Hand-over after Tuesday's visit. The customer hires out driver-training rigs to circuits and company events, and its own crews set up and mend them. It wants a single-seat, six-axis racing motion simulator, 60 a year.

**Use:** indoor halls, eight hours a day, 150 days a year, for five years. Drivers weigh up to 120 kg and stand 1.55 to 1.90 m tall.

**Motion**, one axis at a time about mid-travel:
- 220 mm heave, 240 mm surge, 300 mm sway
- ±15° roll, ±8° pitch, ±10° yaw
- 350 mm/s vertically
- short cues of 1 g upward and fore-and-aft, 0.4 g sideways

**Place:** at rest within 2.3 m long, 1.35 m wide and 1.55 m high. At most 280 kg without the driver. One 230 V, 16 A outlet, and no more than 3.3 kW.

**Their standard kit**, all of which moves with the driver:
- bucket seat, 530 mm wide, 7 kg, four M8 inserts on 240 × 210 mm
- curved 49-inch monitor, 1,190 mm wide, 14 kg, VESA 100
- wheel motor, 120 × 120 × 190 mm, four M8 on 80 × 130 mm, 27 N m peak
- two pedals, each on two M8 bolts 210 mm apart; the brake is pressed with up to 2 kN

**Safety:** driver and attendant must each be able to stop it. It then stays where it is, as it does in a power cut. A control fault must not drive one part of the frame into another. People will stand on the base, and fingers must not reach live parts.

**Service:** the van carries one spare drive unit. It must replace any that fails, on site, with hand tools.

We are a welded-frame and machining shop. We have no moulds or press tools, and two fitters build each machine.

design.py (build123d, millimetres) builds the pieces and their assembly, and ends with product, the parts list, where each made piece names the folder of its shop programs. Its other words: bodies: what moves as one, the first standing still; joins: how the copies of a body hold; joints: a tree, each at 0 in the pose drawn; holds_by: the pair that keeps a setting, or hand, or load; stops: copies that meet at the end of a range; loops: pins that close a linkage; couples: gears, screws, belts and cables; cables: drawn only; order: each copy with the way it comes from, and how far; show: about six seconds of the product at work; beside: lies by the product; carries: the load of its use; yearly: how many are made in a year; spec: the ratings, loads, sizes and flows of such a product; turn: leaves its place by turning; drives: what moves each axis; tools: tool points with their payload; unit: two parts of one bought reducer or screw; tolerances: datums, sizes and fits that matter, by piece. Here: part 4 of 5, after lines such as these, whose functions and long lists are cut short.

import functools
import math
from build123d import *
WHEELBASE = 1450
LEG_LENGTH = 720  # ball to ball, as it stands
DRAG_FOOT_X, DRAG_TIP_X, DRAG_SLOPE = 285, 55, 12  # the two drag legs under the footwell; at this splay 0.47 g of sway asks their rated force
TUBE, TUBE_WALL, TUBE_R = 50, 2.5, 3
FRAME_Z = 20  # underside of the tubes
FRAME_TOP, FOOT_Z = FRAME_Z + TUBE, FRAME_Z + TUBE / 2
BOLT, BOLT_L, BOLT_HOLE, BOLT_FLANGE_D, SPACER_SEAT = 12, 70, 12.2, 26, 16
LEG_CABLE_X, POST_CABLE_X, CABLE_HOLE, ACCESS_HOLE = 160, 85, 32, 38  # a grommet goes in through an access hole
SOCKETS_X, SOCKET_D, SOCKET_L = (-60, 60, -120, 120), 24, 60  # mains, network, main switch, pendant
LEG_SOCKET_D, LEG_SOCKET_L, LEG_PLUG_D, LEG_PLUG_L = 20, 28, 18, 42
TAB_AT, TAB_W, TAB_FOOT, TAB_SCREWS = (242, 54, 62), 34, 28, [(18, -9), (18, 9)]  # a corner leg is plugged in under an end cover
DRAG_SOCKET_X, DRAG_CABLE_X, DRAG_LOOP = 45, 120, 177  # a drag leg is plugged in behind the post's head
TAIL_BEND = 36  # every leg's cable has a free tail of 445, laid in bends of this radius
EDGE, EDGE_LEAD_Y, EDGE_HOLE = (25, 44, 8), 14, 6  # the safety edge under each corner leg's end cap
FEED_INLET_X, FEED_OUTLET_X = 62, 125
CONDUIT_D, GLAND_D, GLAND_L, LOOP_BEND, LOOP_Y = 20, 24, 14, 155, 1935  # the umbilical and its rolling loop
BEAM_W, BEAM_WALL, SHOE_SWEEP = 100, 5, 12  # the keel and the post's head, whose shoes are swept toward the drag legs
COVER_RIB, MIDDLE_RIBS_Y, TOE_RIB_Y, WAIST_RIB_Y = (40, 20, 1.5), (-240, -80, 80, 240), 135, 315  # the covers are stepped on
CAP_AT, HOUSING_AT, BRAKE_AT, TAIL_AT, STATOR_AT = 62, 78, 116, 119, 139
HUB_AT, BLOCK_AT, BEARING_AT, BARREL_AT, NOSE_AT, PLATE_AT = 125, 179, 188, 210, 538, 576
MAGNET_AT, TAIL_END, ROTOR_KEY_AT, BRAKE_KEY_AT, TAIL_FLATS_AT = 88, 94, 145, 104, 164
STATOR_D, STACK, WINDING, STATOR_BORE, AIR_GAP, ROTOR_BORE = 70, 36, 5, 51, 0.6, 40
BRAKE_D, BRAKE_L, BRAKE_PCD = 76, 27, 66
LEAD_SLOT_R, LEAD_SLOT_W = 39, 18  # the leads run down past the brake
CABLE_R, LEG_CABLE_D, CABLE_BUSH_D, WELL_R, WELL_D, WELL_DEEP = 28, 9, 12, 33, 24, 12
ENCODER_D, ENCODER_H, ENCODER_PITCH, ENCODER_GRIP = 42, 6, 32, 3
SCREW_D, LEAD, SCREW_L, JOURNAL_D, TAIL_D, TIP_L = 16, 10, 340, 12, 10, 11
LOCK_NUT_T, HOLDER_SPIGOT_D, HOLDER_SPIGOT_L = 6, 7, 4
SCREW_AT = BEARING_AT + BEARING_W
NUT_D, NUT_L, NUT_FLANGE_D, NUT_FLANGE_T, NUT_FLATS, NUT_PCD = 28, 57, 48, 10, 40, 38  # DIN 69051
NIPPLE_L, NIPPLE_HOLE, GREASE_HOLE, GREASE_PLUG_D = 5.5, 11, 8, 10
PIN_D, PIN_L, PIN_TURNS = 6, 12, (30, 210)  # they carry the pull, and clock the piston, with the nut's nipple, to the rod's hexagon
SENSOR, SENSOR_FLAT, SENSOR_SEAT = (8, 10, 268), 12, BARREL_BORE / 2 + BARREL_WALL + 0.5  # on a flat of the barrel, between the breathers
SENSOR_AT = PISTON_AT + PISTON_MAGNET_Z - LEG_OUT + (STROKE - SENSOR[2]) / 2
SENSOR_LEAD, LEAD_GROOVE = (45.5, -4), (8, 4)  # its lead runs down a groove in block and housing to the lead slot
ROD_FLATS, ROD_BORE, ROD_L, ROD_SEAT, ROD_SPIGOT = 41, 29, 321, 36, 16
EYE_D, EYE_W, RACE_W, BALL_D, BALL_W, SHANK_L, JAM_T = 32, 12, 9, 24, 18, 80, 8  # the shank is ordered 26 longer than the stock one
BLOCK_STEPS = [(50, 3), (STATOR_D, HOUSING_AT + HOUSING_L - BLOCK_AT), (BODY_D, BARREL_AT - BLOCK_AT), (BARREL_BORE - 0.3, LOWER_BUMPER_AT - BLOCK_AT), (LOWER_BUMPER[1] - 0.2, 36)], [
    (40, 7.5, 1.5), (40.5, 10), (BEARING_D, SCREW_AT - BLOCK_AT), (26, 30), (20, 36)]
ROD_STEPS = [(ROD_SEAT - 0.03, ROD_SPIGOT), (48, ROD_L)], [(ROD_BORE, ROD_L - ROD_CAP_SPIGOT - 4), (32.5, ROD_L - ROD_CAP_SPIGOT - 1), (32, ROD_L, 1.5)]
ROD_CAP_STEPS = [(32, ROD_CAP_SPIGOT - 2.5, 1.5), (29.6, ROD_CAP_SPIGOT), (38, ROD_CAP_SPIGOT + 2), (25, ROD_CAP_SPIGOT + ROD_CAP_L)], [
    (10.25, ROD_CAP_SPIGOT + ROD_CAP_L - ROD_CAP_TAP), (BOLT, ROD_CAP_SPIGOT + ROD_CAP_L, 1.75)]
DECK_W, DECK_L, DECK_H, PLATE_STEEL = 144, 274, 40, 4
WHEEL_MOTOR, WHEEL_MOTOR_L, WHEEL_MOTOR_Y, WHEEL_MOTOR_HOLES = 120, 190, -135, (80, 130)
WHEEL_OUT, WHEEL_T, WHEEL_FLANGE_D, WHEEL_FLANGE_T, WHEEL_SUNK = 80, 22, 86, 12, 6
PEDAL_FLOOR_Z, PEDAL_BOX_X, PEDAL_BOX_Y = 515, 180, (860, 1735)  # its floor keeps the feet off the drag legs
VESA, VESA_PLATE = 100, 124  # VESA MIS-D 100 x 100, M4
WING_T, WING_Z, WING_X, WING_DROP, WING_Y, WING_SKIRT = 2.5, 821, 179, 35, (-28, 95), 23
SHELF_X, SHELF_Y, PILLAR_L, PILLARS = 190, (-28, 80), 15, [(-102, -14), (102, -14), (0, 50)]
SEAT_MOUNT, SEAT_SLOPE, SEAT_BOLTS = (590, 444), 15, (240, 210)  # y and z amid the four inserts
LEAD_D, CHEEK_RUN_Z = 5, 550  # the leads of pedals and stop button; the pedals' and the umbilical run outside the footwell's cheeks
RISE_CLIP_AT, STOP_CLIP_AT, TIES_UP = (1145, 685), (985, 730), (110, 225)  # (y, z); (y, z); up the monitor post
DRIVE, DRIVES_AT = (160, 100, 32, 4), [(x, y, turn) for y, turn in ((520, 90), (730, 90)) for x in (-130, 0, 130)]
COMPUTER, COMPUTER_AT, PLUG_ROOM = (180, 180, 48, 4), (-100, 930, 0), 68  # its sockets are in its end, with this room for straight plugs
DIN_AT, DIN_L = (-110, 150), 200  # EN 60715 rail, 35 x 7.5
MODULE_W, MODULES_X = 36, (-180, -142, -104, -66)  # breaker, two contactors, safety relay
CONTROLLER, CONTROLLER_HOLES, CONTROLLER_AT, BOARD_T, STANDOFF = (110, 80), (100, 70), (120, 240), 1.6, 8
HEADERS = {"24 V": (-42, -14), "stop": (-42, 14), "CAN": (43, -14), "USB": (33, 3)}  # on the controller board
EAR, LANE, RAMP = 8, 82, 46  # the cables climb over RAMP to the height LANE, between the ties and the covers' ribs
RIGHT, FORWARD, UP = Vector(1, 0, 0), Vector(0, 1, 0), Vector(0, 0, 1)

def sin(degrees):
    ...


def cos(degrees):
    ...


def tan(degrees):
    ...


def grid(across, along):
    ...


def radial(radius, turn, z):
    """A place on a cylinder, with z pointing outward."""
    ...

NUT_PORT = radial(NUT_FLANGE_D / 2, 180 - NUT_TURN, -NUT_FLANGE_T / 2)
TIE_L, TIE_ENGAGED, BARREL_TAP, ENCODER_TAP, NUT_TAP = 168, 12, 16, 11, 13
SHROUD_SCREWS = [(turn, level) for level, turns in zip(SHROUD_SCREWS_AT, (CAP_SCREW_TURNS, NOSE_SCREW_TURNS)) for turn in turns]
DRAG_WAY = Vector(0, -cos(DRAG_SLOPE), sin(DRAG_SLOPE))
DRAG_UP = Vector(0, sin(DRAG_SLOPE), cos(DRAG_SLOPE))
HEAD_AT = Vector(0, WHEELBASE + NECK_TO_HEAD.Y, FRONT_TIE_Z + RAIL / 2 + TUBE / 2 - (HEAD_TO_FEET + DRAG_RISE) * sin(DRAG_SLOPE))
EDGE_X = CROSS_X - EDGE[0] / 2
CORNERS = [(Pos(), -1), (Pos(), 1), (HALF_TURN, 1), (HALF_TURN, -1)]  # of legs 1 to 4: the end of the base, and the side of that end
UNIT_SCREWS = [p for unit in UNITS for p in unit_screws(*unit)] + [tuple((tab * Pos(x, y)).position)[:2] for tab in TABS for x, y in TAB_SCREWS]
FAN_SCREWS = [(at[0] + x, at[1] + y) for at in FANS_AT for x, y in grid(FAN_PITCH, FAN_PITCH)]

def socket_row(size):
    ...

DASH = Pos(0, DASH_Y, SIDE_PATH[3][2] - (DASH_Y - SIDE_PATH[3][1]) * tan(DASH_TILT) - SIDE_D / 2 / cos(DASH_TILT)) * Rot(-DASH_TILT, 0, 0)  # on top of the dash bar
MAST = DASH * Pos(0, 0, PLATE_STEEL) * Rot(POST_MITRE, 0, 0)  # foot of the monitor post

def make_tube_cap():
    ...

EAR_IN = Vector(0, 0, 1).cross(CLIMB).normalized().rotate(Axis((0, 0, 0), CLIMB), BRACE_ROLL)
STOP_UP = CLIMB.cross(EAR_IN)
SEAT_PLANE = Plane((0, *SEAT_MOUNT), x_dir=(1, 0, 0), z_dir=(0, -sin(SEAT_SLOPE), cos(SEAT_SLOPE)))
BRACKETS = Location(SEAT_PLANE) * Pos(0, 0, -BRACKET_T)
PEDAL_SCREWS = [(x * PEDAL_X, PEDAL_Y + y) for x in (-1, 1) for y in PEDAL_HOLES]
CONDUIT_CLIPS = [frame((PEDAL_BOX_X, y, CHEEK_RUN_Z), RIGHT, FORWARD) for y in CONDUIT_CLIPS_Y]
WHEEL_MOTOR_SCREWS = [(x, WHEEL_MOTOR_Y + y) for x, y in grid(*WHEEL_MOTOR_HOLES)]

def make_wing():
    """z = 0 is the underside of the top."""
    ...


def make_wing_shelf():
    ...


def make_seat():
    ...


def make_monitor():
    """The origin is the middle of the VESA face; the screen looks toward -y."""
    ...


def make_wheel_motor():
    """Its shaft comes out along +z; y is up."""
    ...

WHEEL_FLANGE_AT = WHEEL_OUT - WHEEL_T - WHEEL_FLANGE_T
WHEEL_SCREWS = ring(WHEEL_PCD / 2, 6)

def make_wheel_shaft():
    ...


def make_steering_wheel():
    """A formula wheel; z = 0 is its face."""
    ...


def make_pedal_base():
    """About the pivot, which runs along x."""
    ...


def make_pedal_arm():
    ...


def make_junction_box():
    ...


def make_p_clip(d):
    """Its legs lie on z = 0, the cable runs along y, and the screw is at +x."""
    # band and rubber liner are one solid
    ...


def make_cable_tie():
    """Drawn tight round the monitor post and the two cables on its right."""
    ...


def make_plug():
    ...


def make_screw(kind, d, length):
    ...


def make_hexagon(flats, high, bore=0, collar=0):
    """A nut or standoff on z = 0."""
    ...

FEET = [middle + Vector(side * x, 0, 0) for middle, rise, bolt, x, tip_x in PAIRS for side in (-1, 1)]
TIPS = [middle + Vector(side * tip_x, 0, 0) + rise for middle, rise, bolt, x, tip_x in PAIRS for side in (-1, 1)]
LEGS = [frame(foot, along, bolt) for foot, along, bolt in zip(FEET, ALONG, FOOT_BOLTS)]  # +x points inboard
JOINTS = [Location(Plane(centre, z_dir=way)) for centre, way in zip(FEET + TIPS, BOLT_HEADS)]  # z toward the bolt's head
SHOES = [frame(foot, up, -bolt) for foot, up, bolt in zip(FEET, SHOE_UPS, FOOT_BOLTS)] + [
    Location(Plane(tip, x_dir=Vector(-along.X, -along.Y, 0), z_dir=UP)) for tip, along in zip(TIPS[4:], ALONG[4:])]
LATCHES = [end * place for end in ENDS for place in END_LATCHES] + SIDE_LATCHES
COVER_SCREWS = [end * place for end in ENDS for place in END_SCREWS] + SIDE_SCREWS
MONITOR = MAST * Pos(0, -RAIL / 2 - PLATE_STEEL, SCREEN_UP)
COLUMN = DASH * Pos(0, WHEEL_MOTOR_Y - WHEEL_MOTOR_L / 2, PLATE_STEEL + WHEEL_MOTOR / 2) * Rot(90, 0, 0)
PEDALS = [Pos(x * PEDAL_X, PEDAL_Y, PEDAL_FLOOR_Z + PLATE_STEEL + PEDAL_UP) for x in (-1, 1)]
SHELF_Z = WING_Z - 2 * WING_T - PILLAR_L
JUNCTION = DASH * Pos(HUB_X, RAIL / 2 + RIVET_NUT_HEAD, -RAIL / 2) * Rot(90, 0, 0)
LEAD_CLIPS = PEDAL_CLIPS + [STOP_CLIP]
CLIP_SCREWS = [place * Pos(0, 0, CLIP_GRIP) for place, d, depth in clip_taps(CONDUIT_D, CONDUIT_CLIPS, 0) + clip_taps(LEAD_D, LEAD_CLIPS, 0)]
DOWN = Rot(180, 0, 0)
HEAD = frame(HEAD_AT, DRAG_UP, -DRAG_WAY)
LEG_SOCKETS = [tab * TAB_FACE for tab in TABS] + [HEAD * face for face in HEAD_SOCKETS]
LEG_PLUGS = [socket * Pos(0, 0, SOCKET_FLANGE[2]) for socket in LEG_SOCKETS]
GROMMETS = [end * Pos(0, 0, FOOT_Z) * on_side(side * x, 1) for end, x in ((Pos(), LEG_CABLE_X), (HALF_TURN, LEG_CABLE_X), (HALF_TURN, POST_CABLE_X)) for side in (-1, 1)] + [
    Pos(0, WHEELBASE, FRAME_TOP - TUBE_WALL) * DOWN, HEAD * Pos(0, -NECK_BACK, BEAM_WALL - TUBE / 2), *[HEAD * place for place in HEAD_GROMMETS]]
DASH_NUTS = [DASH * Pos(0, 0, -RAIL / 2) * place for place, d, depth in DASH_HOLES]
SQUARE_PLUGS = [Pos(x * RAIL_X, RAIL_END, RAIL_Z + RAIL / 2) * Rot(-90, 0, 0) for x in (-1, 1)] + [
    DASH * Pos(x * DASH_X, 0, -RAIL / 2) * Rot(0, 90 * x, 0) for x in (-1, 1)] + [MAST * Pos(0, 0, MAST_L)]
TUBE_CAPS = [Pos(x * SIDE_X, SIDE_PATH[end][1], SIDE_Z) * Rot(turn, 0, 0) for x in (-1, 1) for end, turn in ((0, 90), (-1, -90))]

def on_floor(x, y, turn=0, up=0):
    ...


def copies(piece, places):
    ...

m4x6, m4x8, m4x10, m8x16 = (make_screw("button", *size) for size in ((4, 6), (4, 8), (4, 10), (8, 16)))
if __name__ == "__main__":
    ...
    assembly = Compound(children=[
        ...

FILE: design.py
        *copies(make_plug(), SQUARE_PLUGS),  # Square plug
        *copies(make_tube_cap(), TUBE_CAPS),  # Tube cap
        Pos(0, 0, WING_Z - WING_T) * make_wing(),  # Wing-1
        Pos(0, 0, SHELF_Z) * make_wing_shelf(),  # Wing shelf-1
        *copies(make_hexagon(7, PILLAR_L, 4), [Pos(x, y, SHELF_Z + WING_T) for x, y in PILLARS]),  # Wing pillar
        *copies(m4x8, [Pos(x, y, WING_Z) for x, y in PILLARS] + [Pos(x, y, SHELF_Z) * DOWN for x, y in PILLARS]),  # Wing screw, thread lock
        Pos() * make_seat(),  # Seat-1
        *copies(m8x16, [BRACKETS * Pos(x, y, 0) * DOWN for x, y in grid(*SEAT_BOLTS)]),  # Seat screw, thread lock
        MONITOR * make_monitor(),  # Monitor-1
        *copies(make_screw("button", 4, 12), [MONITOR * Pos(x, PLATE_STEEL, z) * Rot(-90, 0, 0) for x, z in grid(VESA, VESA)]),  # Monitor screw, nylon patch
        COLUMN * make_wheel_motor(),  # Wheel motor-1
        COLUMN * make_wheel_shaft(),  # Wheel motor rotor-1
        COLUMN * Pos(0, 0, WHEEL_OUT) * make_steering_wheel(),  # Steering wheel-1
        *copies(make_screw("cap", 5, 25), [COLUMN * Pos(x, y, WHEEL_OUT - WHEEL_SUNK) for x, y in WHEEL_SCREWS]),  # Wheel screw, thread lock
        *copies(m8x16, [DASH * Pos(x, y, 0) * DOWN for x, y in WHEEL_MOTOR_SCREWS]),  # Wheel motor screw, thread lock
        *copies(make_pedal_base(), PEDALS),  # Pedal base
        *copies(make_pedal_arm(), PEDALS),  # Pedal arm

        *copies(make_screw("button", 8, 25), [Pos(x, y, PEDAL_FLOOR_Z + PLATE_STEEL + 5) for x, y in PEDAL_SCREWS]),  # Pedal screw, thread lock
        JUNCTION * make_junction_box(),  # Junction box-1
        *copies(make_p_clip(CONDUIT_D), CONDUIT_CLIPS),  # Conduit clip
        *copies(make_p_clip(LEAD_D), LEAD_CLIPS),  # Lead clip
        *copies(make_screw("button", 5, 6), CLIP_SCREWS),  # Clip screw, thread lock
        *copies(make_cable_tie(), [MAST * Pos(0, 0, up) for up in TIES_UP]),  # Cable tie
    ])

# ================================================================ Product
def made(folder, material, finish, *threads):
    return {"folder": folder, "material": material, "finish": finish, **({"threads": list(threads)} if threads else {})}


def bought(name, material, finish, grams, *threads):
    return {"bought": name, "material": material, "finish": finish, "grams": grams, **({"threads": list(threads)} if threads else {})}


def standard(name, finish="blackened steel"):
    return {"bought": name, "finish": finish}


def xyz(v):
    return [round(c, 5) for c in Vector(v)]


def thread(male, d, pitch, start, end, place=Pos()):
    return {"male": male, "d": d, "pitch": pitch, "from": xyz((place * Pos(0, 0, start)).position), "to": xyz((place * Pos(0, 0, end)).position)}


def some(piece, first, count=1):
    return [f"{piece}-{first + k}" for k in range(count)]


STEEL, FRAME_STEEL, ALLOY, SHEET_ALLOY, ACETAL, RUBBER = "mild steel S235", "structural steel S355", "aluminium 6061-T6", "aluminium 5052-H32", "acetal (POM)", "rubber NBR"
SATIN, GREY, BLUE, ANODISED = "#26272a paint", "#8c8e91 paint", "#2a5fae paint", "black anodised"
MOTOR = "frameless torque motor 70 x 36, bore 40, 2.5 N m at 12 A, 48 V, 2400 rpm"
BRAKE = "flat spring-applied servo brake, holding 4 N m, 24 V 15 W, keyed bore 10, 76 x 27"
BALL_SCREW = "ball screw and nut 16 x 10, thread 340 long, 10.8 kN"
THRUST_PAIR = "angular contact ball bearing pair 7201 DB, 12 x 32 x 20, sealed, 12 kN"
ROD_END = "high-misalignment rod end M12, male, 25 degrees, long shank 80, bore 12, 19 kN"
WHEEL_BASE = "direct-drive wheel motor 120 x 120 x 190, 12 N m, 27 N m peak, 230 V 450 W, with built-in drive, encoder and USB"
PEDAL = "racing pedal with spring stack and load cell, 5 V"
STATION = "emergency stop station 64 x 48, 38 mm head, 2 NC"
HAND_STATION = "hand-held control station 130 x 64: emergency stop 2 NC, reset button 1 NO, 24 V, with 5 m of cable and plug"
MAIN_SWITCH = "rotary main switch 230 V 20 A, 2 poles, lockable, long barrel M24 x 1.5"
MOTOR_SUPPLY = "enclosed power supply 48 V 2000 W, 42 A, constant current limit, 270 x 127 x 41, with IP20 terminal guard"
CONTROL_PACK = "enclosed power supply 24 V 200 W, 8.4 A, with mounting ears and IP20 terminal guard"
BUFFER_PACK = "supercapacitor buffer 56 V 12 F, 250 A peak, with 100 A fuse, bleeder and IP20 terminal guard, 270 x 127 x 41"
DC_SWITCH = "DC contactor 60 V 150 A, 24 V coil, mirror contact, with IP20 terminal guard"
PRECHARGER = "precharge unit 60 V: 10 A fuse, force-guided relay with 24 V coil, resistor 10 ohm 50 W, with IP20 terminal guard"
JOINT_BOLT = bought("hex flange bolt M12 x 70, plain shank 40, class 8.8, zinc plated, DIN 6921", "steel, class 8.8", "zinc steel", 81, thread(True, BOLT, 1.75, 30 - BOLT_L, -BOLT_L))

PIECES = {
    **{name: made(name.lower().replace(" ", "_"), FRAME_STEEL, SATIN) for name in (
        "Rear cross tube", "Front cross tube", "Base arm", "Spine rail", "Base tie", "Keel", "Post foot", "Post", "Post cone", "Post neck", "Head plate", "Post head",
        "Middle rib", "Toe rib", "Waist rib", "Pedal bar", "Pedal rail", "Crossbar", "Crossbar stub", "Arch post", "Arch bar",
        "Left side tube", "Right side tube", "Upright", "Floor rail", "Rear tie", "Front tie", "Dash bar", "Monitor post")},
    **{name: made(name.lower().replace(" ", "_"), STEEL, SATIN) for name in (
        "Floor plate", "Shoe", "Rear cover", "Front cover", "Middle cover", "Scallop skirt", "Left seat bracket", "Right seat bracket", "Wheel deck", "Monitor plate", "Pedal box", "Tube cap",
        "Head cap", "Socket bracket", "Slot skirt", "Corner baffle", "Finger cup", "Cover lug")},
    "Left brace": made("left_brace", STEEL, GREY),
    "Right brace": made("right_brace", STEEL, GREY),
    "Stop shelf": made("stop_shelf", STEEL, GREY),
    "Wing": made("wing", SHEET_ALLOY, BLUE),
    "Wing shelf": made("wing_shelf", SHEET_ALLOY, BLUE),
    "Foot pad": made("foot_pad", ALLOY, ANODISED),
    "Foot sole": made("foot_sole", RUBBER, "black rubber"),
    "Controller board": made("controller_board", "FR4", "green plastic"),
    "End cap": made("end_cap", ALLOY, ANODISED),
    "Motor housing": made("motor_housing", ALLOY, "aluminium"),
    "Rotor hub": made("rotor_hub", "steel C45", "blackened steel"),
    "Bearing ring": made("bearing_ring", "steel C45", "blackened steel", thread(True, 40, 1.5, 0, BEARING_AT - BLOCK_AT)),
    "Bearing block": made("bearing_block", ALLOY, "aluminium", thread(False, 40, 1.5, 0, BLOCK_STEPS[1][0][1])),
    "Lower bumper": made("lower_bumper", RUBBER, "black rubber"),  # both bumpers are 90 Shore A
    "Upper bumper": made("upper_bumper", RUBBER, "black rubber"),
    "Wiper": made("wiper", "felt", "black felt"),
    "Magnet holder": made("magnet_holder", "brass C360", "brass"),
    "Tip bush": made("tip_bush", ACETAL, "white plastic"),
    "Guide band": made("guide_band", ACETAL, "white plastic"),
    "Rod bush": made("rod_bush", ACETAL, "black plastic"),
    "Piston": made("piston", ALLOY, "aluminium"),
    "Thrust tube": made("thrust_tube", ALLOY, "polished aluminium", thread(False, 32, 1.5, ROD_STEPS[1][1][1], ROD_L)),
    "Rod cap": made("rod_cap", "stainless steel 303", "stainless steel", thread(True, 32, 1.5, 0, ROD_CAP_STEPS[0][0][1])),
    "Guide barrel": made("guide_barrel", "aluminium 6063-T6", "aluminium"),
    "Nose": made("nose", ALLOY, ANODISED),
    "Nose plate": made("nose_plate", SHEET_ALLOY, ANODISED),
    "Shroud": made("shroud", "aluminium 6063-T6", ANODISED),
    "Shoe spacer": made("shoe_spacer", "alloy steel 42CrMo4", "blackened steel"),
    "Crossbar spacer": made("crossbar_spacer", "alloy steel 42CrMo4", "blackened steel"),
    "Tie cap": made("tie_cap", STEEL, SATIN),

    "Stator": bought(MOTOR, "laminated silicon steel", "steel", 415),
    "Windings": bought(MOTOR, "copper, potted", "copper", 95),
    "Rotor": bought(MOTOR, "steel ring with neodymium magnets", "nickel", 210),
    "Brake": bought(BRAKE, STEEL, "zinc steel", 560),
    "Brake disc": bought(BRAKE, "steel hub, aluminium disc with linings", "blackened steel", 53),
    "Ball screw": bought(BALL_SCREW, "bearing steel", "steel", 600, thread(True, SCREW_D, LEAD, SCREW_AT - TAIL_END, SCREW_AT - TAIL_END + SCREW_L),
                         thread(True, JOURNAL_D, 1, BLOCK_AT - TAIL_END, BEARING_AT - TAIL_END + 1)),
    "Ball nut": bought(BALL_SCREW, "bearing steel", "steel", 241, thread(False, SCREW_D, LEAD, -NUT_FLANGE_T, NUT_L - NUT_FLANGE_T), thread(False, 6, 1, 0, -NIPPLE_L - 1.5, NUT_PORT)),
    "Grease nipple": bought("flush grease nipple M6, DIN 3405 D1", "zinc steel", "zinc steel", 1.8, thread(True, 6, 1, 0, -NIPPLE_L)),
    "Grease plug": bought("snap-in hole plug 10 mm, flat head 13", "LDPE", "black plastic", 0.2),
    "Encoder": bought("multi-turn absolute magnetic kit encoder 42 x 6, 17 + 16 bit, no battery, BiSS-C, 5 V", "FR4 in a steel shield", "steel", 18),
    "Thrust bearing outer": bought(THRUST_PAIR, "bearing steel", "steel", 50),
    "Thrust bearing inner": bought(THRUST_PAIR, "bearing steel", "steel", 24),
    "Tail bearing outer": standard("BEARING 6900", "steel"),
    "Tail bearing inner": standard("BEARING 6900", "steel"),
    "Bearing lock nut": bought("slotted bearing lock nut M12 x 1, self-locking", "steel", "steel", 10, thread(False, JOURNAL_D, 1, 0, LOCK_NUT_T)),
    "Rotor key": bought("parallel key DIN6885 A 3 x 3 x 16, steel C45", "steel C45", "steel", 1.1),
    "Brake key": bought("parallel key DIN6885 A 3 x 3 x 10, steel C45", "steel C45", "steel", 0.7),
    "Encoder magnet": standard("MAGNET 6x2.5", "nickel"),
    "Piston magnet": bought("disc magnet 8 x 4, neodymium, nickel plated", "neodymium magnet", "nickel", 1.5),
    "Position sensor": bought("magnetic position sensor for cylinders, range 256, 268 x 10 x 8, 24 V, 4-20 mA, with lead", "PA6", "black plastic", 30),
    "Cable bush": bought("strain relief bush for a 12 mm hole, cable 9 mm", "rubber", "black rubber", 1),
    "Rod end": bought(ROD_END, "zinc steel", "zinc steel", 78, thread(True, BOLT, 1.75, -SHANK_L, -21)),
    "Rod end ball": bought(ROD_END, "bearing steel", "chrome", 36),
    "Foot jam nut": standard("ISO4035 M12", "zinc steel"),
    "Tip jam nut": bought("jam nut M12, 24 across flats, 8 high, stainless", "stainless steel", "stainless steel", 24, thread(False, BOLT, 1.75, 0, JAM_T)),
    "Shoe bolt": JOINT_BOLT,
    "Circlip": bought("shaft circlip DIN 471 10 x 1, groove 9.6 x 1.1", "spring steel", "blackened steel", 0.4) | {"flexible": True},
    "Crossbar bolt": JOINT_BOLT,
    "Joint nut": bought("all-metal flange lock nut M12, class 8, zinc plated, DIN 6927", "steel, class 8", "zinc steel", 24, thread(False, BOLT, 1.75, 0, 16)),
    "Bush pin": standard("ISO2338 4x12", "steel"),
    "Piston pin": standard(f"ISO2338 {PIN_D}x{PIN_L}", "steel"),
    "Hub set screw, thread lock": standard("ISO4026 M4x6"),
    "Piston set screw, thread lock": standard("ISO4026 M4x10"),
    "Encoder screw, nylon patch": standard("ISO4762 M3x10"),
    "Controller screw, nylon patch": standard("ISO4762 M3x6"),
    "Socket screw, nylon patch": standard("ISO4762 M3x8"),
    "Clip screw, thread lock": standard("ISO7380 M5x6"),
    "Fan screw, nylon patch": standard("ISO4762 M4x45"),
    "Brake screw, thread lock": standard("ISO4762 M4x35"),
    "Nut screw, thread lock": standard("ISO4762 M5x20"),
    "Wheel screw, thread lock": standard("ISO4762 M5x25"),
    "Tie rod, thread lock": standard(f"ROD M5x{TIE_L}", "zinc steel"),
    "Tie nut": standard("ISO7040 M5", "zinc steel"),
    "Plate screw, thread lock": standard("ISO7380 M5x12", "stainless steel"),
    "Nose screw, thread lock": standard("ISO7380 M5x30", "stainless steel"),
    "Shroud screw, thread lock": standard("ISO7380 M4x8", "stainless steel"),
    **{name: standard("ISO7380 M4x6") for name in ("Floor screw, thread lock", "Earth screw, locking patch")},
    **{name: standard("ISO7380 M4x8") for name in ("Stop screw, nylon patch", "Wing screw, thread lock", "Box screw, nylon patch")},
    **{name: standard("ISO7380 M4x10", "stainless steel") for name in ("Catch screw", "Cover screw, nylon patch")},
    "Frame screw, nylon patch": standard("ISO7380 M4x16"),
    **{name: standard("ISO10511 M4", "zinc steel") for name in ("Catch nut", "Earth nut")},
    "Earth stud": standard("STUD M4x10", SATIN),
    "Latch rivet": bought("steel blind rivet 4 x 8, dome, zinc steel, grip 2.5 to 4.5", "mild steel", "blackened steel", 1.3) | {"set": True},
    "Rivet nut": bought("blind rivet nut M4, flat head, sheet 0.5-3, steel", "zinc steel", "zinc steel", 1.4, thread(False, 4, 0.7, -5.5, -10)),
    **{name: standard("ISO7380 M8x16") for name in ("Seat screw, thread lock", "Wheel motor screw, thread lock")},
    "Foot screw, thread lock": standard("ISO7380 M8x20"),
    "Monitor screw, nylon patch": standard("ISO7380 M4x12"),
    "Pedal screw, thread lock": standard("ISO7380 M8x25"),

    "Latch": bought("toggle latch 55 x 21, sprung wire bail, black steel, 500 N", "steel", "blackened steel", 16),
    "Catch": bought("catch plate for toggle latch 55, 14 wide, black steel, 600 N", "steel", "blackened steel", 7),
    "Servo drive": bought("servo drive 48 V 20 A, 40 A peak, BiSS-C input, second position input 4-20 mA, CAN with both safe positions, 24 V brake output, safe torque off", "aluminium", "aluminium", 450),
    "Motor supply": bought(MOTOR_SUPPLY, "aluminium", "aluminium", 1950),
    "Motor supply guard": bought(MOTOR_SUPPLY, "PC", "clear", 11),
    "Buffer": bought(BUFFER_PACK, "aluminium", "aluminium", 1700),
    "Buffer guard": bought(BUFFER_PACK, "PC", "clear", 10),
    "DC contactor": bought(DC_SWITCH, "PA6", "black plastic", 260),
    "DC contactor guard": bought(DC_SWITCH, "PC", "clear", 4),
    "Precharge unit": bought(PRECHARGER, "aluminium", "aluminium", 140),
    "Precharge unit guard": bought(PRECHARGER, "PC", "clear", 4),
    "Fuse box": bought("DC fuse box 58 V 150 A, seven fuses 30 A, with return bar and lid", "PA6", "black plastic", 280),
    "Control supply": bought(CONTROL_PACK, "aluminium", "aluminium", 470),
    "Control supply guard": bought(CONTROL_PACK, "PC", "clear", 5),
    "Computer": bought("small computer with graphics card, 230 V 300 W, 180 x 180 x 48", "aluminium", "black paint", 1600),
    "Braking shunt": bought("braking shunt regulator 48 V, on at 54 V, 200 W lasting, 2 kW for 2 s", "aluminium", "aluminium", 400),
    "Earth terminal": bought("ring terminal 2.5 mm2, M4, crimped", "copper", "tin", 1.8),
    "DIN rail": bought("DIN rail EN 60715, 35 x 7.5, 200 long", "zinc steel", "zinc steel", 66),
    "Breaker": bought("circuit breaker with residual current trip, 230 V 16 A, 2 poles, for DIN rail", "PA6", "white plastic", 210),
    "Contactor": bought("contactor 230 V 25 A, 24 V coil, mirror contact, for DIN rail", "PA6", "white plastic", 200),
    "Safety relay": bought("programmable safety relay 24 V, two channels, monitored reset, CANopen Safety, for DIN rail", "PA6", "yellow plastic", 190),
    "Fan": bought("axial fan 92 x 38, 24 V 12 W, 175 m3/h, 160 Pa", "PBT-GF30", "black plastic", 190),
    "Controller standoff": bought("male-female hexagon standoff M3 x 8 + 6, 5.5 across flats, brass", "brass", "brass", 1.8, thread(True, 3, 0.5, 0, -6), thread(False, 3, 0.5, STANDOFF, STANDOFF - 6)),
    "Mains inlet": bought("locking mains inlet 230 V 16 A, long barrel M24 x 1.5", "PA6", "black plastic", 35, thread(True, SOCKET_D, 1.5, 0, 20)),
    "Network socket": bought("network feed-through socket RJ45, long barrel M24 x 1.5", "PA6", "black plastic", 30, thread(True, SOCKET_D, 1.5, 0, 20)),
    "Main switch": bought(MAIN_SWITCH, "PA6", "black plastic", 45, thread(True, SOCKET_D, 1.5, 0, 20)),
    "Main switch knob": bought(MAIN_SWITCH, "PA6", "black plastic", 10),
    "Pendant socket": bought("locking panel socket 8 poles, 24 V, long barrel M24 x 1.5", "PA6", "black plastic", 30, thread(True, SOCKET_D, 1.5, 0, 20)),
    "Socket nut": bought("panel nut M24 x 1.5, 30 across flats, PA6", "PA6", "black plastic", 2, thread(False, SOCKET_D, 1.5, 0, 5)),
    "Leg socket": bought("keyed push-pull hybrid socket, 3 x 20 A and 11 signals, 60 V, D-size flange", "brass", "nickel", 42),
    "Leg plug": bought("keyed push-pull hybrid plug, 3 x 20 A and 11 signals, 60 V, cable 9 mm", "brass", "black paint", 38),
    "Grommet": bought("push-in grommet for a 32 mm hole, bore 28", "rubber", "black rubber", 2.4),
    "Access plug": bought("snap-in hole plug 38 mm, flat head 42", "LDPE", "black plastic", 1.8),
    "Umbilical box": bought("terminal box 134 x 104 x 40 for 230 V 16 A, with cable grip, video and USB couplers, and a gland for 20 mm conduit", "ABS", "black plastic", 260),
    "Safety edge": bought("pressure-sensitive safety edge 25 x 44 x 8, 24 V, four wires, with moulded lead", "rubber EPDM", "black rubber", 9),
    "Emergency stop box": bought(STATION, "ABS", "yellow plastic", 110),
    "Emergency stop button": bought(STATION, "PA6", "red plastic", 14),
    "Pendant": bought(HAND_STATION, "ABS", "yellow plastic", 220),
    "Pendant stop button": bought(HAND_STATION, "PA6", "red plastic", 14),
    "Reset button": bought(HAND_STATION, "PA6", "blue plastic", 2),

    "Square plug": bought("ribbed plug for square tube 40 x 40 x 2", "LDPE", "black plastic", 9),
    "Wing pillar": bought("hexagon pillar M4 x 15, tapped through, 7 across flats, nickel-plated brass", "brass", "nickel", 4, thread(False, 4, 0.7, 0, PILLAR_L)),
    "Seat": bought("carbon bucket seat, 530 wide, with pads and four M8 inserts", "carbon fibre laminate", "#1b1c1f plastic", 7000,
                   *[thread(False, 8, 1.25, 0, 14, Location(SEAT_PLANE) * Pos(x, y, 0)) for x, y in grid(*SEAT_BOLTS)]),
    "Monitor": bought("curved monitor 49 inch, 32:9, 230 V 150 W, VESA 100", "ABS", "#050506 plastic", 14000,
                      *[thread(False, 4, 0.7, 0, 10, Location(Plane.XZ) * Pos(x, y, 0)) for x, y in grid(VESA, VESA)]),
    "Wheel motor": bought(WHEEL_BASE, "aluminium", "black paint", 7500,
                          *[thread(False, 8, 1.25, 0, 15, Pos(x, -WHEEL_MOTOR / 2, z - WHEEL_MOTOR_L / 2) * Rot(-90, 0, 0)) for x, z in grid(*WHEEL_MOTOR_HOLES)]),
    "Wheel motor rotor": bought(WHEEL_BASE, "steel", "steel", 3000, *[thread(False, 5, 0.8, 0, WHEEL_FLANGE_T, Pos(x, y, WHEEL_FLANGE_AT)) for x, y in WHEEL_SCREWS]),
    "Steering wheel": bought("formula steering wheel 270 mm, wireless, six holes on 70 mm", "carbon fibre laminate", "#1b1c1f plastic", 1500),
    "Pedal base": bought(PEDAL, "stainless steel", "stainless steel", 1700),
    "Pedal arm": bought(PEDAL, "aluminium", "aluminium", 600),
    "Junction box": bought("junction box with sockets for 230 V, video, USB and stop loop, and a gland for 20 mm conduit", "ABS", "black plastic", 150),
    "Conduit clip": bought("P-clip for 20 mm conduit, band 12 wide, rubber-lined steel, M5", "zinc steel", "zinc steel", 10),
    "Lead clip": bought("P-clip for 5 mm cable, band 12 wide, rubber-lined steel, M5", "zinc steel", "zinc steel", 4.6),
    "Cable tie": bought("cable tie 4.8 x 250, nylon, 220 N", "PA6", "black plastic", 1.5) | {"flexible": True},
}

# ---- What belongs to each leg: piece and count
FIXED = {"End cap": 1, "Cable bush": 1, "Encoder": 1, "Encoder screw, nylon patch": 2, "Motor housing": 1, "Brake": 1, "Brake screw, thread lock": 3,
         "Tail bearing outer": 1, "Stator": 1, "Windings": 1, "Bearing ring": 1, "Thrust bearing outer": 1, "Bearing block": 1, "Lower bumper": 1, "Tie rod, thread lock": 4, "Tie nut": 4,
         "Guide barrel": 1, "Position sensor": 1, "Nose": 1, "Rod bush": 1, "Bush pin": 1, "Wiper": 1, "Nose plate": 1, "Plate screw, thread lock": 8, "Nose screw, thread lock": 4, "Shroud": 1, "Grease plug": 1, "Shroud screw, thread lock": len(SHROUD_SCREWS), "Foot jam nut": 1}
TURNING = dict.fromkeys(("Ball screw", "Encoder magnet", "Brake disc", "Brake key", "Tail bearing inner", "Rotor", "Rotor hub", "Rotor key", "Hub set screw, thread lock",
                         "Bearing lock nut", "Thrust bearing inner", "Tip bush", "Circlip", "Magnet holder"), 1)
SLIDING = {"Thrust tube": 1, "Ball nut": 1, "Grease nipple": 1, "Nut screw, thread lock": 6, "Piston": 1, "Piston magnet": 1, "Piston pin": len(PIN_TURNS), "Piston set screw, thread lock": 1, "Guide band": 1, "Upper bumper": 1, "Rod cap": 1, "Tip jam nut": 1}
SIX = range(1, 7)


def of_leg(n, *pieces):
    counts = FIXED | TURNING | SLIDING
    return [name for piece in pieces for name in some(piece, (n - 1) * counts[piece] + 1, counts[piece])]


def at_joint(n):
    """Ball, spacers, bolt and nut of the feet 1 to 6 and the tips 7 to 12."""
    fork, k = ("Crossbar", n - 6) if 7 <= n <= 10 else ("Shoe", n if n < 7 else n - 4)
    return [f"Rod end ball-{n}", *some(f"{fork} spacer", 2 * k - 1, 2), f"{fork} bolt-{k}", f"Joint nut-{n}"]


UNDER_COVERS = {"Rear cover-1": [*some("Scallop skirt", 1, 2), "Toe rib-1", "Waist rib-1", "Finger cup-1"], "Front cover-1": [*some("Scallop skirt", 3, 2), "Toe rib-2", "Waist rib-2", "Finger cup-2", "Slot skirt-1"],
                "Middle cover-1": some("Middle rib", 1, len(MIDDLE_RIBS_Y))}
CORNER_TUBES = ["Rear cross tube-1"] * 2 + ["Front cross tube-1"] * 2
BASE_WELDS = [
    *[(f"Base arm-{n}", tube) for n, tube in enumerate(CORNER_TUBES, 1)],
    *[(f"Base arm-{n}", f"Spine rail-{rail}") for n, rail in ((1, 1), (2, 2), (3, 2), (4, 1))],
    *[(tie, rail) for tie in some("Base tie", 1, 2) for rail in some("Spine rail", 1, 2)],
    *[("Floor plate-1", tube) for tube in ["Rear cross tube-1", "Front cross tube-1", *some("Spine rail", 1, 2), *some("Base arm", 1, 4)]],
    *[(f"Shoe-{n}", tube) for n, tube in zip(SIX, CORNER_TUBES + ["Post head-1"] * 2)],
    ("Keel-1", "Base tie-2"), ("Keel-1", "Front cross tube-1"), ("Post foot-1", "Front cross tube-1"), ("Post foot-1", "Keel-1"),
    ("Post-1", "Post foot-1"), ("Post cone-1", "Post-1"), ("Post neck-1", "Post cone-1"), ("Head plate-1", "Post neck-1"), ("Post head-1", "Head plate-1"),
    *[(cap, "Post head-1") for cap in some("Head cap", 1, 2)], *[(baffle, "Floor plate-1") for baffle in some("Corner baffle", 1, 4)],
    *zip(some("Cover lug", 1, 6), [*CORNER_TUBES, "Spine rail-2", "Spine rail-1"]),
    *[(name, cover) for cover, names in UNDER_COVERS.items() for name in names]]
COCKPIT_WELDS = [
    *[pair for n, side in ((1, "Left"), (2, "Right")) for pair in (
        (f"{side} side tube-1", "Crossbar-1"), (f"{side} side tube-1", f"Crossbar stub-{n}"), (f"{side} side tube-1", "Dash bar-1"), (f"Upright-{n}", "Crossbar-1"),
        (f"Floor rail-{n}", f"Upright-{n}"), ("Rear tie-1", f"Floor rail-{n}"), ("Front tie-1", f"Floor rail-{n}"), (f"{side} brace-1", f"Floor rail-{n}"),
        (f"{side} brace-1", f"{side} side tube-1"), (f"{side} seat bracket-1", f"Floor rail-{n}"), (f"Shoe-{n + 6}", "Front tie-1"),
        (f"{side} seat bracket-1", "Front tie-1"), (f"Tie cap-{n}", "Front tie-1"), (f"Tie cap-{n}", f"Floor rail-{n}"),
        (f"Arch post-{n}", f"Crossbar stub-{n}"), ("Arch bar-1", f"Arch post-{n}"), ("Pedal box-1", f"Crossbar stub-{n}"),
        (f"Pedal rail-{n}", "Pedal box-1"), (f"Pedal rail-{n}", "Pedal bar-2"), (f"Pedal rail-{n}", "Pedal bar-3"))],
    ("Wheel deck-1", "Dash bar-1"), ("Monitor post-1", "Wheel deck-1"), ("Monitor plate-1", "Monitor post-1"), ("Pedal box-1", "Dash bar-1"), ("Stop shelf-1", "Right brace-1"),
    *[(bar, "Pedal box-1") for bar in some("Pedal bar", 1, 3)],
    *zip(some("Tube cap", 1, 4), ["Left side tube-1"] * 2 + ["Right side tube-1"] * 2)]
PLUGGED = [*zip(some("Square plug", 1, 5), [*some("Floor rail", 1, 2), *["Dash bar-1"] * 2, "Monitor post-1"])]
BUSHED = [*zip(some("Grommet", 1, len(GROMMETS)), ["Rear cross tube-1"] * 2 + ["Front cross tube-1"] * 5 + ["Post head-1"] * 4),
          *zip(some("Leg plug", 1, 6), some("Leg socket", 1, 6)), *[(f"Shoe spacer-{k + 1}", f"Shoe-{k // 2 + 1}") for k in range(16)],
          *zip(some("Crossbar spacer", 1, 8), ["Crossbar-1"] * 4 + ["Crossbar stub-1"] * 2 + ["Crossbar stub-2"] * 2)]
COVERED = {"Rear cover-1": ["Rear cross tube-1", *some("Base arm", 1, 2)], "Front cover-1": ["Front cross tube-1", *some("Base arm", 3, 2)], "Middle cover-1": some("Spine rail", 1, 2)}
LATCHED = [*["Rear cross tube-1"] * 2, *some("Base arm", 1, 2), *["Front cross tube-1"] * 2, *some("Base arm", 3, 2), *some("Spine rail", 1, 2) * 2]
NUTTED = ["Left side tube-1"] * 2 + ["Right side tube-1"] * 2 + ["Dash bar-1"] * 3
LEG_JOINS = [("Stator", "Motor housing", "glue"), ("Rotor", "Rotor hub", "glue"), ("Encoder magnet", "Magnet holder", "glue"), ("Magnet holder", "Ball screw", "glue"), ("Lower bumper", "Bearing block", "glue"),
             ("Upper bumper", "Piston", "glue"), ("Piston magnet", "Piston", "glue"), ("Position sensor", "Guide barrel", "glue"), ("Tip bush", "Ball screw", "press"), ("Bush pin", "Nose", "press"),
             ("Cable bush", "End cap", "press"), ("Tail bearing inner", "Ball screw", "press"), ("Grease plug", "Shroud", "snap"),
             ("Thrust bearing inner", "Ball screw", "press"), ("Rotor key", "Ball screw", "press"), ("Brake key", "Ball screw", "press"), ("Rod bush", "Nose", "press"), ("Wiper", "Nose plate", "glue"),
             ("Circlip", "Ball screw", "snap")]
CLIPS = some("Conduit clip", 1, len(CONDUIT_CLIPS)) + some("Lead clip", 1, len(LEAD_CLIPS))
COCKPIT = [
    *dict.fromkeys(name for pair in COCKPIT_WELDS + PLUGGED for name in pair), *[name for n in range(7, 13) for name in at_joint(n)],
    "Wing-1", "Wing shelf-1", *some("Wing pillar", 1, 3), *some("Wing screw, thread lock", 1, 6), "Seat-1", *some("Seat screw, thread lock", 1, 4),
    "Monitor-1", *some("Monitor screw, nylon patch", 1, 4), "Wheel motor-1", *some("Wheel motor screw, thread lock", 1, 4), *some("Pedal base", 1, 2),
    *some("Pedal screw, thread lock", 1, 4), "Junction box-1", "Earth terminal-9", *some("Rivet nut", 1, 7), *some("Frame screw, nylon patch", 1, 7),
    "Emergency stop box-1", "Emergency stop button-1", *some("Stop screw, nylon patch", 1, 2),
    *CLIPS, *some("Clip screw, thread lock", 1, len(CLIPS)), *some("Cable tie", 1, len(TIES_UP))]


def z_of(place):
    return Plane(place).z_dir


def put(names, way=None, travel=40):
    step = {"put": [names] if isinstance(names, str) else names}
    return step if way is None else step | {"from": xyz(way), "travel": travel}


def bring(names, *moves):
    """Several straight moves, from the place outward."""
    return {"put": names, "path": [xyz(move) for move in moves]}


def group(name, *steps):
    return {"group": name, "steps": list(steps)}


def leg_steps(n):
    leg, part = Plane(LEGS[n - 1]), functools.partial(of_leg, n)
    out, back = leg.z_dir, -leg.z_dir
    return [
        group(f"block {n}", put(part("Bearing block")), put(part("Thrust bearing outer", "Thrust bearing inner"), back), put(part("Lower bumper"), out)),
        group(f"rotor {n}", put(part("Rotor hub")), put(part("Rotor"), out, 50)),
        group(f"stator {n}", put(part("Motor housing")), put(part("Stator", "Windings"), out, 60)),
        group(f"cap {n}", put(part("End cap")), put(part("Cable bush"), back), put(part("Encoder"), out), put(part("Encoder screw, nylon patch"), out)),
        group(f"nose {n}", put(part("Nose")), put(part("Bush pin"), out), put(part("Rod bush"), out, 50)),
        group(f"plate {n}", put(part("Nose plate")), put(part("Wiper"), back)),
        group(f"foot {n}", put([f"Rod end-{n}", f"Rod end ball-{n}"]), put(part("Foot jam nut"), out)),
        group(f"tip {n}", put([f"Rod end-{n + 6}", f"Rod end ball-{n + 6}"]), put(part("Tip jam nut"), back, 50)),
        group(f"leg {n}", put(part("Ball screw", "Ball nut")), put(part("Piston"), out, 270), put(part("Nut screw, thread lock"), back, 240), put(part("Grease nipple"), -leg.x_dir), put(part("Piston magnet"), leg.x_dir),
              put(part("Tip bush"), out), put(part("Circlip"), out), put(part("Thrust tube"), out, 250),
              *[put(pin, z_of(LEGS[n - 1] * radial(0, turn, 0))) for pin, turn in zip(part("Piston pin"), PIN_TURNS)], put(part("Guide band"), out, 350), put(part("Piston set screw, thread lock"), leg.y_dir),
              put(part("Upper bumper"), out, 320), put(part("Rod cap"), out), put(f"@block {n}", back, 160), put(part("Bearing lock nut"), back, 130), put(part("Bearing ring"), back, 130),
              put(part("Guide barrel"), out, 490), put(part("Position sensor"), leg.x_dir), put(part("Tie rod, thread lock"), back, 190),  # the tie rods guide the stator over the rotor's magnets
              put(part("Rotor key"), leg.x_dir, 60), put(f"@rotor {n}", back, 140), put(part("Hub set screw, thread lock"), leg.y_dir, 60),
              put(part("Tail bearing outer", "Tail bearing inner"), back, 80), put(f"@stator {n}", back, 140), put(part("Brake key"), leg.x_dir, 60),
              put(part("Brake", "Brake disc"), back, 70), put(part("Brake screw, thread lock"), back, 70), put(part("Magnet holder"), back), put(part("Encoder magnet"), back), put(f"@cap {n}", back),
              put(part("Tie nut"), back), put(f"@nose {n}", out, 160), put(part("Shroud"), out, 640), put(part("Grease plug"), -leg.x_dir),
              *[put(screw, z_of(LEGS[n - 1] * radial(0, turn, 0))) for screw, (turn, level) in zip(part("Shroud screw, thread lock"), SHROUD_SCREWS)],
              put(f"@plate {n}", out, 120), put(part("Plate screw, thread lock", "Nose screw, thread lock"), out, 140), put(f"@foot {n}", back), put(f"@tip {n}", out, 60))]


def spacer_steps(n, way):
    """Each goes into the open fork, and is pressed outward into its cheek."""
    return [bring([spacer], z_of(JOINTS[n - 1]) * inward, way * 70) for spacer, inward in zip(at_joint(n)[1:3], (-6, 6))]


def socket_steps(n):
    return [put(names, z_of(LEG_SOCKETS[n - 1])) for names in (f"Leg socket-{n}", some("Socket screw, nylon patch", 2 * n - 1, 2))]


def bolt_steps(n):
    *_, bolt, nut = at_joint(n)
    way = z_of(JOINTS[n - 1])
    return [put(bolt, way, BOLT_L + 4), put(nut, -way) if n < 11 else bring([nut], -way * 23, UP * 50)]


OUTBOARD = [Plane(shoe).x_dir for shoe in SHOES]
MODULES = ["Breaker-1", "Contactor-1", "Contactor-2", "Safety relay-1"]
PENDANT_PARTS = ["Pendant-1", "Pendant stop button-1", "Reset button-1"]
CATCHES = {"Rear cover": range(4), "Front cover": range(4, 8), "Middle cover": range(8, 12)}
# The frames and covers are powder coated after their last weld, and the cables are pulled before the covers go on; neither is a step here
ORDER = [
    *[group(f"socket {n}", put(f"Socket bracket-{n}"), *socket_steps(n)) for n in (1, 2, 3, 4)],
    group("base", put("Floor plate-1"), put(["Rear cross tube-1", "Front cross tube-1", *some("Spine rail", 1, 2)], UP, 60), put(some("Base arm", 1, 4), UP, 60),
          put(some("Base tie", 1, 2), UP, 60), put("Keel-1", UP, 60), put(some("Corner baffle", 1, 4), UP, 60), put(some("Shoe", 1, 4), UP, 60), put(some("Cover lug", 1, 6), UP),
          put("Post foot-1", UP), put("Post-1", UP), put("Post cone-1", UP), put("Post neck-1", UP), put("Head plate-1", UP), put("Post head-1", UP),
          *[put(name, OUTBOARD[n + 3]) for n in (1, 2) for name in (f"Shoe-{n + 4}", f"Head cap-{n}")],
          put(some("Foot pad", 1, 4), -UP), put(some("Foot screw, thread lock", 1, 4), UP, 70), put(some("Foot sole", 1, 4), -UP),
          *[step for n in SIX for step in spacer_steps(n, OUTBOARD[n - 1])], *[put(f"Grommet-{k}", z_of(place), 60) for k, place in enumerate(GROMMETS, 1)],
          *socket_steps(5), *socket_steps(6), put("Access plug-1", DRAG_UP), put(some("Safety edge", 1, 4), UP),
          put("Umbilical box-1", -DRAG_WAY), put(some("Box screw, nylon patch", 1, 2), -DRAG_WAY, 60)),
    put("@base"),
    *[put([f"{unit}-1", f"{unit} guard-1"], UP, 80) for unit in ("Motor supply", "Buffer", "DC contactor", "Precharge unit", "Control supply")],
    *[put(f"@socket {n}", UP, 80) for n in (1, 2, 3, 4)],
    put([*some("Servo drive", 1, 6), "Fuse box-1", "Computer-1", "Braking shunt-1", "DIN rail-1",
         *some("Earth terminal", 1, 5), *some("Fan", 1, 2), *some("Controller standoff", 1, 4)], UP, 80),
    put([*some("Floor screw, thread lock", 1, len(UNIT_SCREWS) + 2), *some("Earth screw, locking patch", 1, 5), *some("Fan screw, nylon patch", 1, len(FAN_SCREWS)), "Controller board-1"], UP, 80),
    put(some("Controller screw, nylon patch", 1, 4), UP, 60),
    put(MODULES, UP, 60),
    put(["Mains inlet-1", "Network socket-1", "Pendant socket-1"], -FORWARD, 70), put(["Main switch-1", "Main switch knob-1"], -FORWARD, 70), put(some("Socket nut", 1, 4), FORWARD, 20),
    *[group(cover, put(f"{cover}-1"), put(UNDER_COVERS[f"{cover}-1"], -UP, 60),
            put(f"Earth stud-{n}", UP), put(f"Earth terminal-{n + 5}", -UP), put(f"Earth nut-{n}", -UP),
            *[put(f"{piece}-{k + 1}", z_of(LATCHES[k]) * way) for k in catches for piece, way in (("Catch", 1), ("Catch screw", 1), ("Catch nut", -1))])
      for n, (cover, catches) in enumerate(CATCHES.items(), 1)],
    group("wing", put("Wing shelf-1"), put(some("Wing pillar", 1, 3), UP), put(some("Wing screw, thread lock", 4, 3), -UP), put("Wing-1", UP, 60), put(some("Wing screw, thread lock", 1, 3), UP)),
    *[step for n in SIX for step in leg_steps(n)],
    group("arch", put(some("Crossbar stub", 1, 2)), put(some("Arch post", 1, 2), UP), put("Arch bar-1", UP, 60)),
    group("cockpit", put(some("Floor rail", 1, 2)), put("Rear tie-1", -UP), put("Front tie-1", UP), put("Tie cap-1", -RIGHT), put("Tie cap-2", RIGHT),
          put(some("Shoe", 7, 2), UP, 60), put(some("Upright", 1, 2), -FORWARD),
          put(["Left seat bracket-1", "Right seat bracket-1"], UP), put("Left brace-1", -RIGHT), put("Right brace-1", RIGHT), put("Crossbar-1", UP),
          put("Left side tube-1", (-1, 0, 4), 90), put("Right side tube-1", (1, 0, 4), 90), put("@arch", -UP, 160), put("Dash bar-1", -UP, 80), put("Pedal box-1", -UP, 80),
          put(some("Pedal bar", 1, 3), -UP), put(some("Pedal rail", 1, 2), -UP), put("Stop shelf-1", EAR_IN),
          put("Wheel deck-1", z_of(DASH)), put("Monitor post-1", UP, 60), put("Monitor plate-1", -FORWARD),
          put(["Tube cap-1", "Tube cap-3"], -FORWARD), put(["Tube cap-2", "Tube cap-4"], FORWARD), *[put(plug, z_of(place)) for (plug, tube), place in zip(PLUGGED, SQUARE_PLUGS)],
          *[step for n, way in enumerate([*OUTBOARD[:4], UP, UP], 7) for step in spacer_steps(n, way)],
          put(some("Rivet nut", 1, 2), RIGHT), put(some("Rivet nut", 3, 2), -RIGHT), put(some("Rivet nut", 5, 3), z_of(DASH_NUTS[0])),
          put(["Earth terminal-9", "Junction box-1"], z_of(DASH_NUTS[0])), put(some("Frame screw, nylon patch", 5, 3), z_of(DASH_NUTS[0]), 60),
          *[put(names, z_of(place)) for n, (clip, place) in enumerate(zip(CLIPS, CLIP_SCREWS), 1) for names in (clip, f"Clip screw, thread lock-{n}")],
          put(some("Cable tie", 1, len(TIES_UP))) | {"in_place": "tied"}, put(["Emergency stop box-1", "Emergency stop button-1"], EAR_IN), put(some("Stop screw, nylon patch", 1, 2), STOP_UP, 90),
          bring([*some("Pedal base", 1, 2), *some("Pedal arm", 1, 2)], UP * 10, FORWARD * 400), put(some("Pedal screw, thread lock", 1, 4), UP, 60),
          put("@wing", UP, 90), put(some("Frame screw, nylon patch", 1, 2), RIGHT), put(some("Frame screw, nylon patch", 3, 2), -RIGHT),
          *[step for n in (5, 6) for step in (put(f"@leg {n}", OUTBOARD[n + 1], 90), *bolt_steps(n + 6))]),
    put("@cockpit", DRAG_WAY, 90),
    *[step for n in (5, 6) for step in bolt_steps(n)],
    *[step for n in (1, 2, 3, 4) for step in (put(f"@leg {n}", OUTBOARD[n - 1], 120), *bolt_steps(n), *bolt_steps(n + 6))],
    # A leg's plug is drawn through its tube and grommet on a wire, and is mated by hand where it comes out; only that last move is a step here
    *[bring([f"Leg plug-{n}"], z_of(LEG_PLUGS[n - 1]) * 20, UP * 90, FORWARD * (-500 if n < 3 else 500)) for n in (1, 2, 3, 4)],
    *[bring([f"Leg plug-{n}"], DRAG_WAY * 80, -UP * 140, RIGHT * (-1) ** n * 800) for n in (5, 6)],
    bring(["@Rear cover"], UP * 60, -FORWARD * 600), bring(["@Front cover"], UP * 60, -FORWARD * 200, RIGHT * 1100), bring(["@Middle cover"], UP * 60, RIGHT * 900),
    *[put(f"Cover screw, nylon patch-{n}", z_of(place)) for n, place in enumerate(COVER_SCREWS, 1)],
    *[put(names, z_of(place)) for k, place in enumerate(LATCHES) for names in (f"Latch-{k + 1}", some("Latch rivet", 2 * k + 1, 2))],
    put("Seat-1", UP, 900), bring(some("Seat screw, thread lock", 1, 4), -SEAT_PLANE.z_dir * 30, -UP * 180, RIGHT * 700),
    put(["Wheel motor-1", "Wheel motor rotor-1"], z_of(COLUMN), 220), bring(some("Wheel motor screw, thread lock", 1, 4), -z_of(DASH) * 30, -FORWARD * 290, UP * 600),
    put("Steering wheel-1", z_of(COLUMN), 60), put(some("Wheel screw, thread lock", 1, 6), z_of(COLUMN)),
    put("Monitor-1", -Plane(MONITOR).y_dir), put(some("Monitor screw, nylon patch", 1, 4), Plane(MONITOR).y_dir),
    put(PENDANT_PARTS, UP),
]

# ---- The cockpit's motions are taken about the driver's chest
CENTRE = Vector(0, 650, 700)


def stance(heave, surge=0, sway=0, roll=0, pitch=0, yaw=0):
    """How far each leg moves for a place of the cockpit."""
    move = Pos(CENTRE + Vector(sway, surge, heave)) * Rot(pitch, roll, yaw) * Pos(-CENTRE)
    return {f"leg {n}": round(((move * Pos(tip)).position - foot).length - LEG_LENGTH, 1) for n, foot, tip in zip(SIX, FEET, TIPS)}


# ---- Cables
def cable(d, *corners, finish="black rubber", radius=0):
    """A cable along (body, point) corners, each rounded to `radius`, or to a little over three diameters."""
    points = [Vector(point) for body, point in corners]
    ways = [(b - a).normalized() for a, b in zip(points, points[1:])]
    through = [[corners[0][0], xyz(points[0]), xyz(ways[0])]]
    for (body, corner), point, before, after in zip(corners[1:], points[1:], ways, ways[1:]):
        cut = (radius or 3.3 * d) * tan(before.get_angle(after) / 2)
        through += [[body, xyz(point - before * cut), xyz(before)], [body, xyz(point + after * cut), xyz(after)]]
    return {"d": d, "finish": finish, "through": [*through, [corners[-1][0], xyz(points[-1]), xyz(ways[-1])]]}


def on(body, *points, place=Pos()):
    return [(body, (place * Pos(point)).position) for point in points]


def run(d, *points, **look):
    return cable(d, *on("base", *points), **look)


def climb(point, toward, z=LANE):
    """From a terminal up into the lane, on the way to the cable's next corner."""
    way = Vector(toward[0] - point.X, toward[1] - point.Y)
    return [point, Vector(point.X, point.Y, z) + way.normalized() * min(RAMP, way.length / 2.6)]


def lay(start, *corners, z=LANE):
    """From a terminal along the lane."""
    return [*climb(start, corners[0], z), *[(x, y, z) for x, y in corners]]


def hop(d, start, end, z=LANE, **look):
    """From one terminal on the floor plate to another, under the covers."""
    return run(d, *climb(start, tuple(end), z), *climb(end, tuple(start), z)[::-1], **look)


def jumper(d, start, end, reach, **look):
    """Between two terminals that face the same way along y."""
    return run(d, start, start + FORWARD * reach, end + FORWARD * reach, end, **look)


def socket(size, place, k):
    length, width, height, plugs = size
    return (on_floor(*place) * socket_row(size) * Pos(0, (k - (plugs - 1) / 2) * width / (plugs + 0.5), 0)).position


def from_guard(size, place, k, z=LANE, reach=RAMP - 4):
    """From a guarded terminal, flat through its notch, and up into the lane."""
    way = Vector(cos(place[2]), sin(place[2]))
    start = socket(size, place, k) + way * 6 - UP * 1.7
    return [start, start + way * 10, Vector(start.X, start.Y, z) + way * reach]

def from_computer(k, way):
    """Straight out of its plug, and then rearward or forward into the lane."""
    start = socket(COMPUTER, COMPUTER_AT, k)
    return [start, start + RIGHT * PLUG_ROOM, (start.X + PLUG_ROOM, start.Y + way * 36, LANE)]


def terminal(module, across, side):
    return Vector(MODULES_X[module] + across * MODULE_W / 4, DIN_AT[1] + side * 43, FRAME_Z + 40)


def header(name):
    return (on_floor(*CONTROLLER_AT, up=STANDOFF + BOARD_T) * Pos(HEADERS[name])).position


def up_the_post(side, x, y):
    """From the lane through the front cross tube into the post's head; x and y place the cable in the bundle."""
    hole, low, back, top = side * POST_CABLE_X + x, FOOT_Z + y, WHEELBASE + y, WHEELBASE + y + 4
    return [(hole, WHEELBASE - 90, LANE), (hole, WHEELBASE - 42, low), (hole, back, low), (x, back, low), Vector(x, top, HEAD_AT.Z + (HEAD_AT.Y - top) * tan(DRAG_SLOPE))]


def leg_cable(n, drive):
    """From the drive to the side of the leg's socket."""
    side, start = (-1) ** n, socket(DRIVE, DRIVES_AT[drive], 0)
    behind = (LEG_SOCKETS[n - 1] * Pos(0, 0, 8 - LEG_SOCKET_L)).position
    if n > 4:
        return run(LEG_CABLE_D, *lay(start, (side * POST_CABLE_X, 1100)), *up_the_post(side, side * 4.6, 4), behind - RIGHT * side * LEG_SOCKET_D / 2)
    y, inward = (0, 1) if n < 3 else (WHEELBASE, -1)
    return run(LEG_CABLE_D, *lay(start, (side * 220, y + inward * 350), (behind.X, y + inward * 112)), behind + FORWARD * inward * LEG_SOCKET_D / 2)


def leg_tail(n):
    """From the leg's plug round a service loop, through a grommet, along the tube and out of its mouth into the end cap.
    It is fast only at its two ends: as the leg leans it slides up to 15 along the tube."""
    if n < 5:
        place, side = CORNERS[n - 1]
        loop = [(LEG_CABLE_X, *TAB_AT[1:]), (LEG_CABLE_X, -14, FRAME_Z + 10)]
    else:
        place, side = HEAD, (-1) ** n
        loop = [(DRAG_SOCKET_X, -DRAG_LOOP, 0), (DRAG_CABLE_X, -DRAG_LOOP, 0), (DRAG_CABLE_X, -12, 0)]
    return cable(LEG_CABLE_D, *on("base", (0, 0, LEG_PLUG_L), place=LEG_PLUGS[n - 1]), *on("base", *[(side * x, y, z) for x, y, z in loop], place=place),
                 *on(f"barrel {n}", (CABLE_R, 0, 0), (CABLE_R, 0, CAP_AT + 8), place=LEGS[n - 1]), radius=TAIL_BEND)


def edge_lead(n):
    """Along the upper half of the cross tube's bore, through the leg's grommet, and on to the safety relay."""
    (end, side), z = CORNERS[n - 1], FOOT_Z + 9
    way = [(EDGE_X, EDGE_LEAD_Y, FRAME_TOP - TUBE_WALL - 1), (EDGE_X, EDGE_LEAD_Y, z), (LEG_CABLE_X - 4, EDGE_LEAD_Y, z), (LEG_CABLE_X - 4, 36, z), (LEG_CABLE_X - 4, 62, LANE)]
    relay = terminal(3, -1, -1 if n < 3 else 1)
    lane = [(relay.X, 70, LANE)] if n < 3 else [((-1) ** n * 190, 1100, LANE), ((-1) ** n * 190, 420, LANE), (relay.X, 240, LANE)]
    return cable(3, *on("base", *[(side * x, y, z) for x, y, z in way], place=end), *on("base", *lane, relay))


def leg_leads(n):
    """Motor, brake, encoder and position sensor cores of the leg's cable."""
    body, slot, well, foot = f"barrel {n}", LEAD_SLOT_R + 4.5, CAP_AT + 8, HOUSING_AT + 10
    return [cable(d, *on(body, *points, place=LEGS[n - 1]), finish=finish) for d, finish, points in (
        (3, "black rubber", [(CABLE_R + 1, 0, well), (CABLE_R + 1, 0, well + 5), (slot, 0, foot), (slot, 0, TAIL_AT + 1), (32, 0, STATOR_AT - WINDING)]),
        *[(1.5, finish, [(CABLE_R, y, well), (CABLE_R, y, well + 5), (slot, y + 1.5, foot), (slot, y + 1.5, foot + 8), (BRAKE_D / 2 - 0.4, y + 1.5, foot + 14)]) for finish, y in (("red plastic", 2.3), ("blue plastic", 3.9))],
        (2, "grey plastic", [(CABLE_R, -2.6, well), (CABLE_R, -2.6, MAGNET_AT - 4), (ENCODER_D / 2 - 0.2, -2.6, MAGNET_AT - 4)]),
        (2, "grey plastic", [(CABLE_R + 2.6, -2.6, well), (CABLE_R + 2.6, -2.6, well + 5), (*SENSOR_LEAD, foot), (*SENSOR_LEAD, BARREL_AT + 8),
                             (SENSOR_SEAT + 4, 0, SENSOR_AT - 9), (SENSOR_SEAT + 4, 0, SENSOR_AT + 0.3)]))]


def feed(d, lead, side, x, y, **look):
    """Along `lead` to the post, and through the front of its head into the umbilical's box."""
    *way, top = up_the_post(side, x, y)
    return cable(d, *on("base", *lead, *way, top), *on("base", (FEED_INLET_X + x, 10, y + 4), (FEED_INLET_X + x, BEAM_W / 2 + 4, y + 4), place=HEAD), **look)
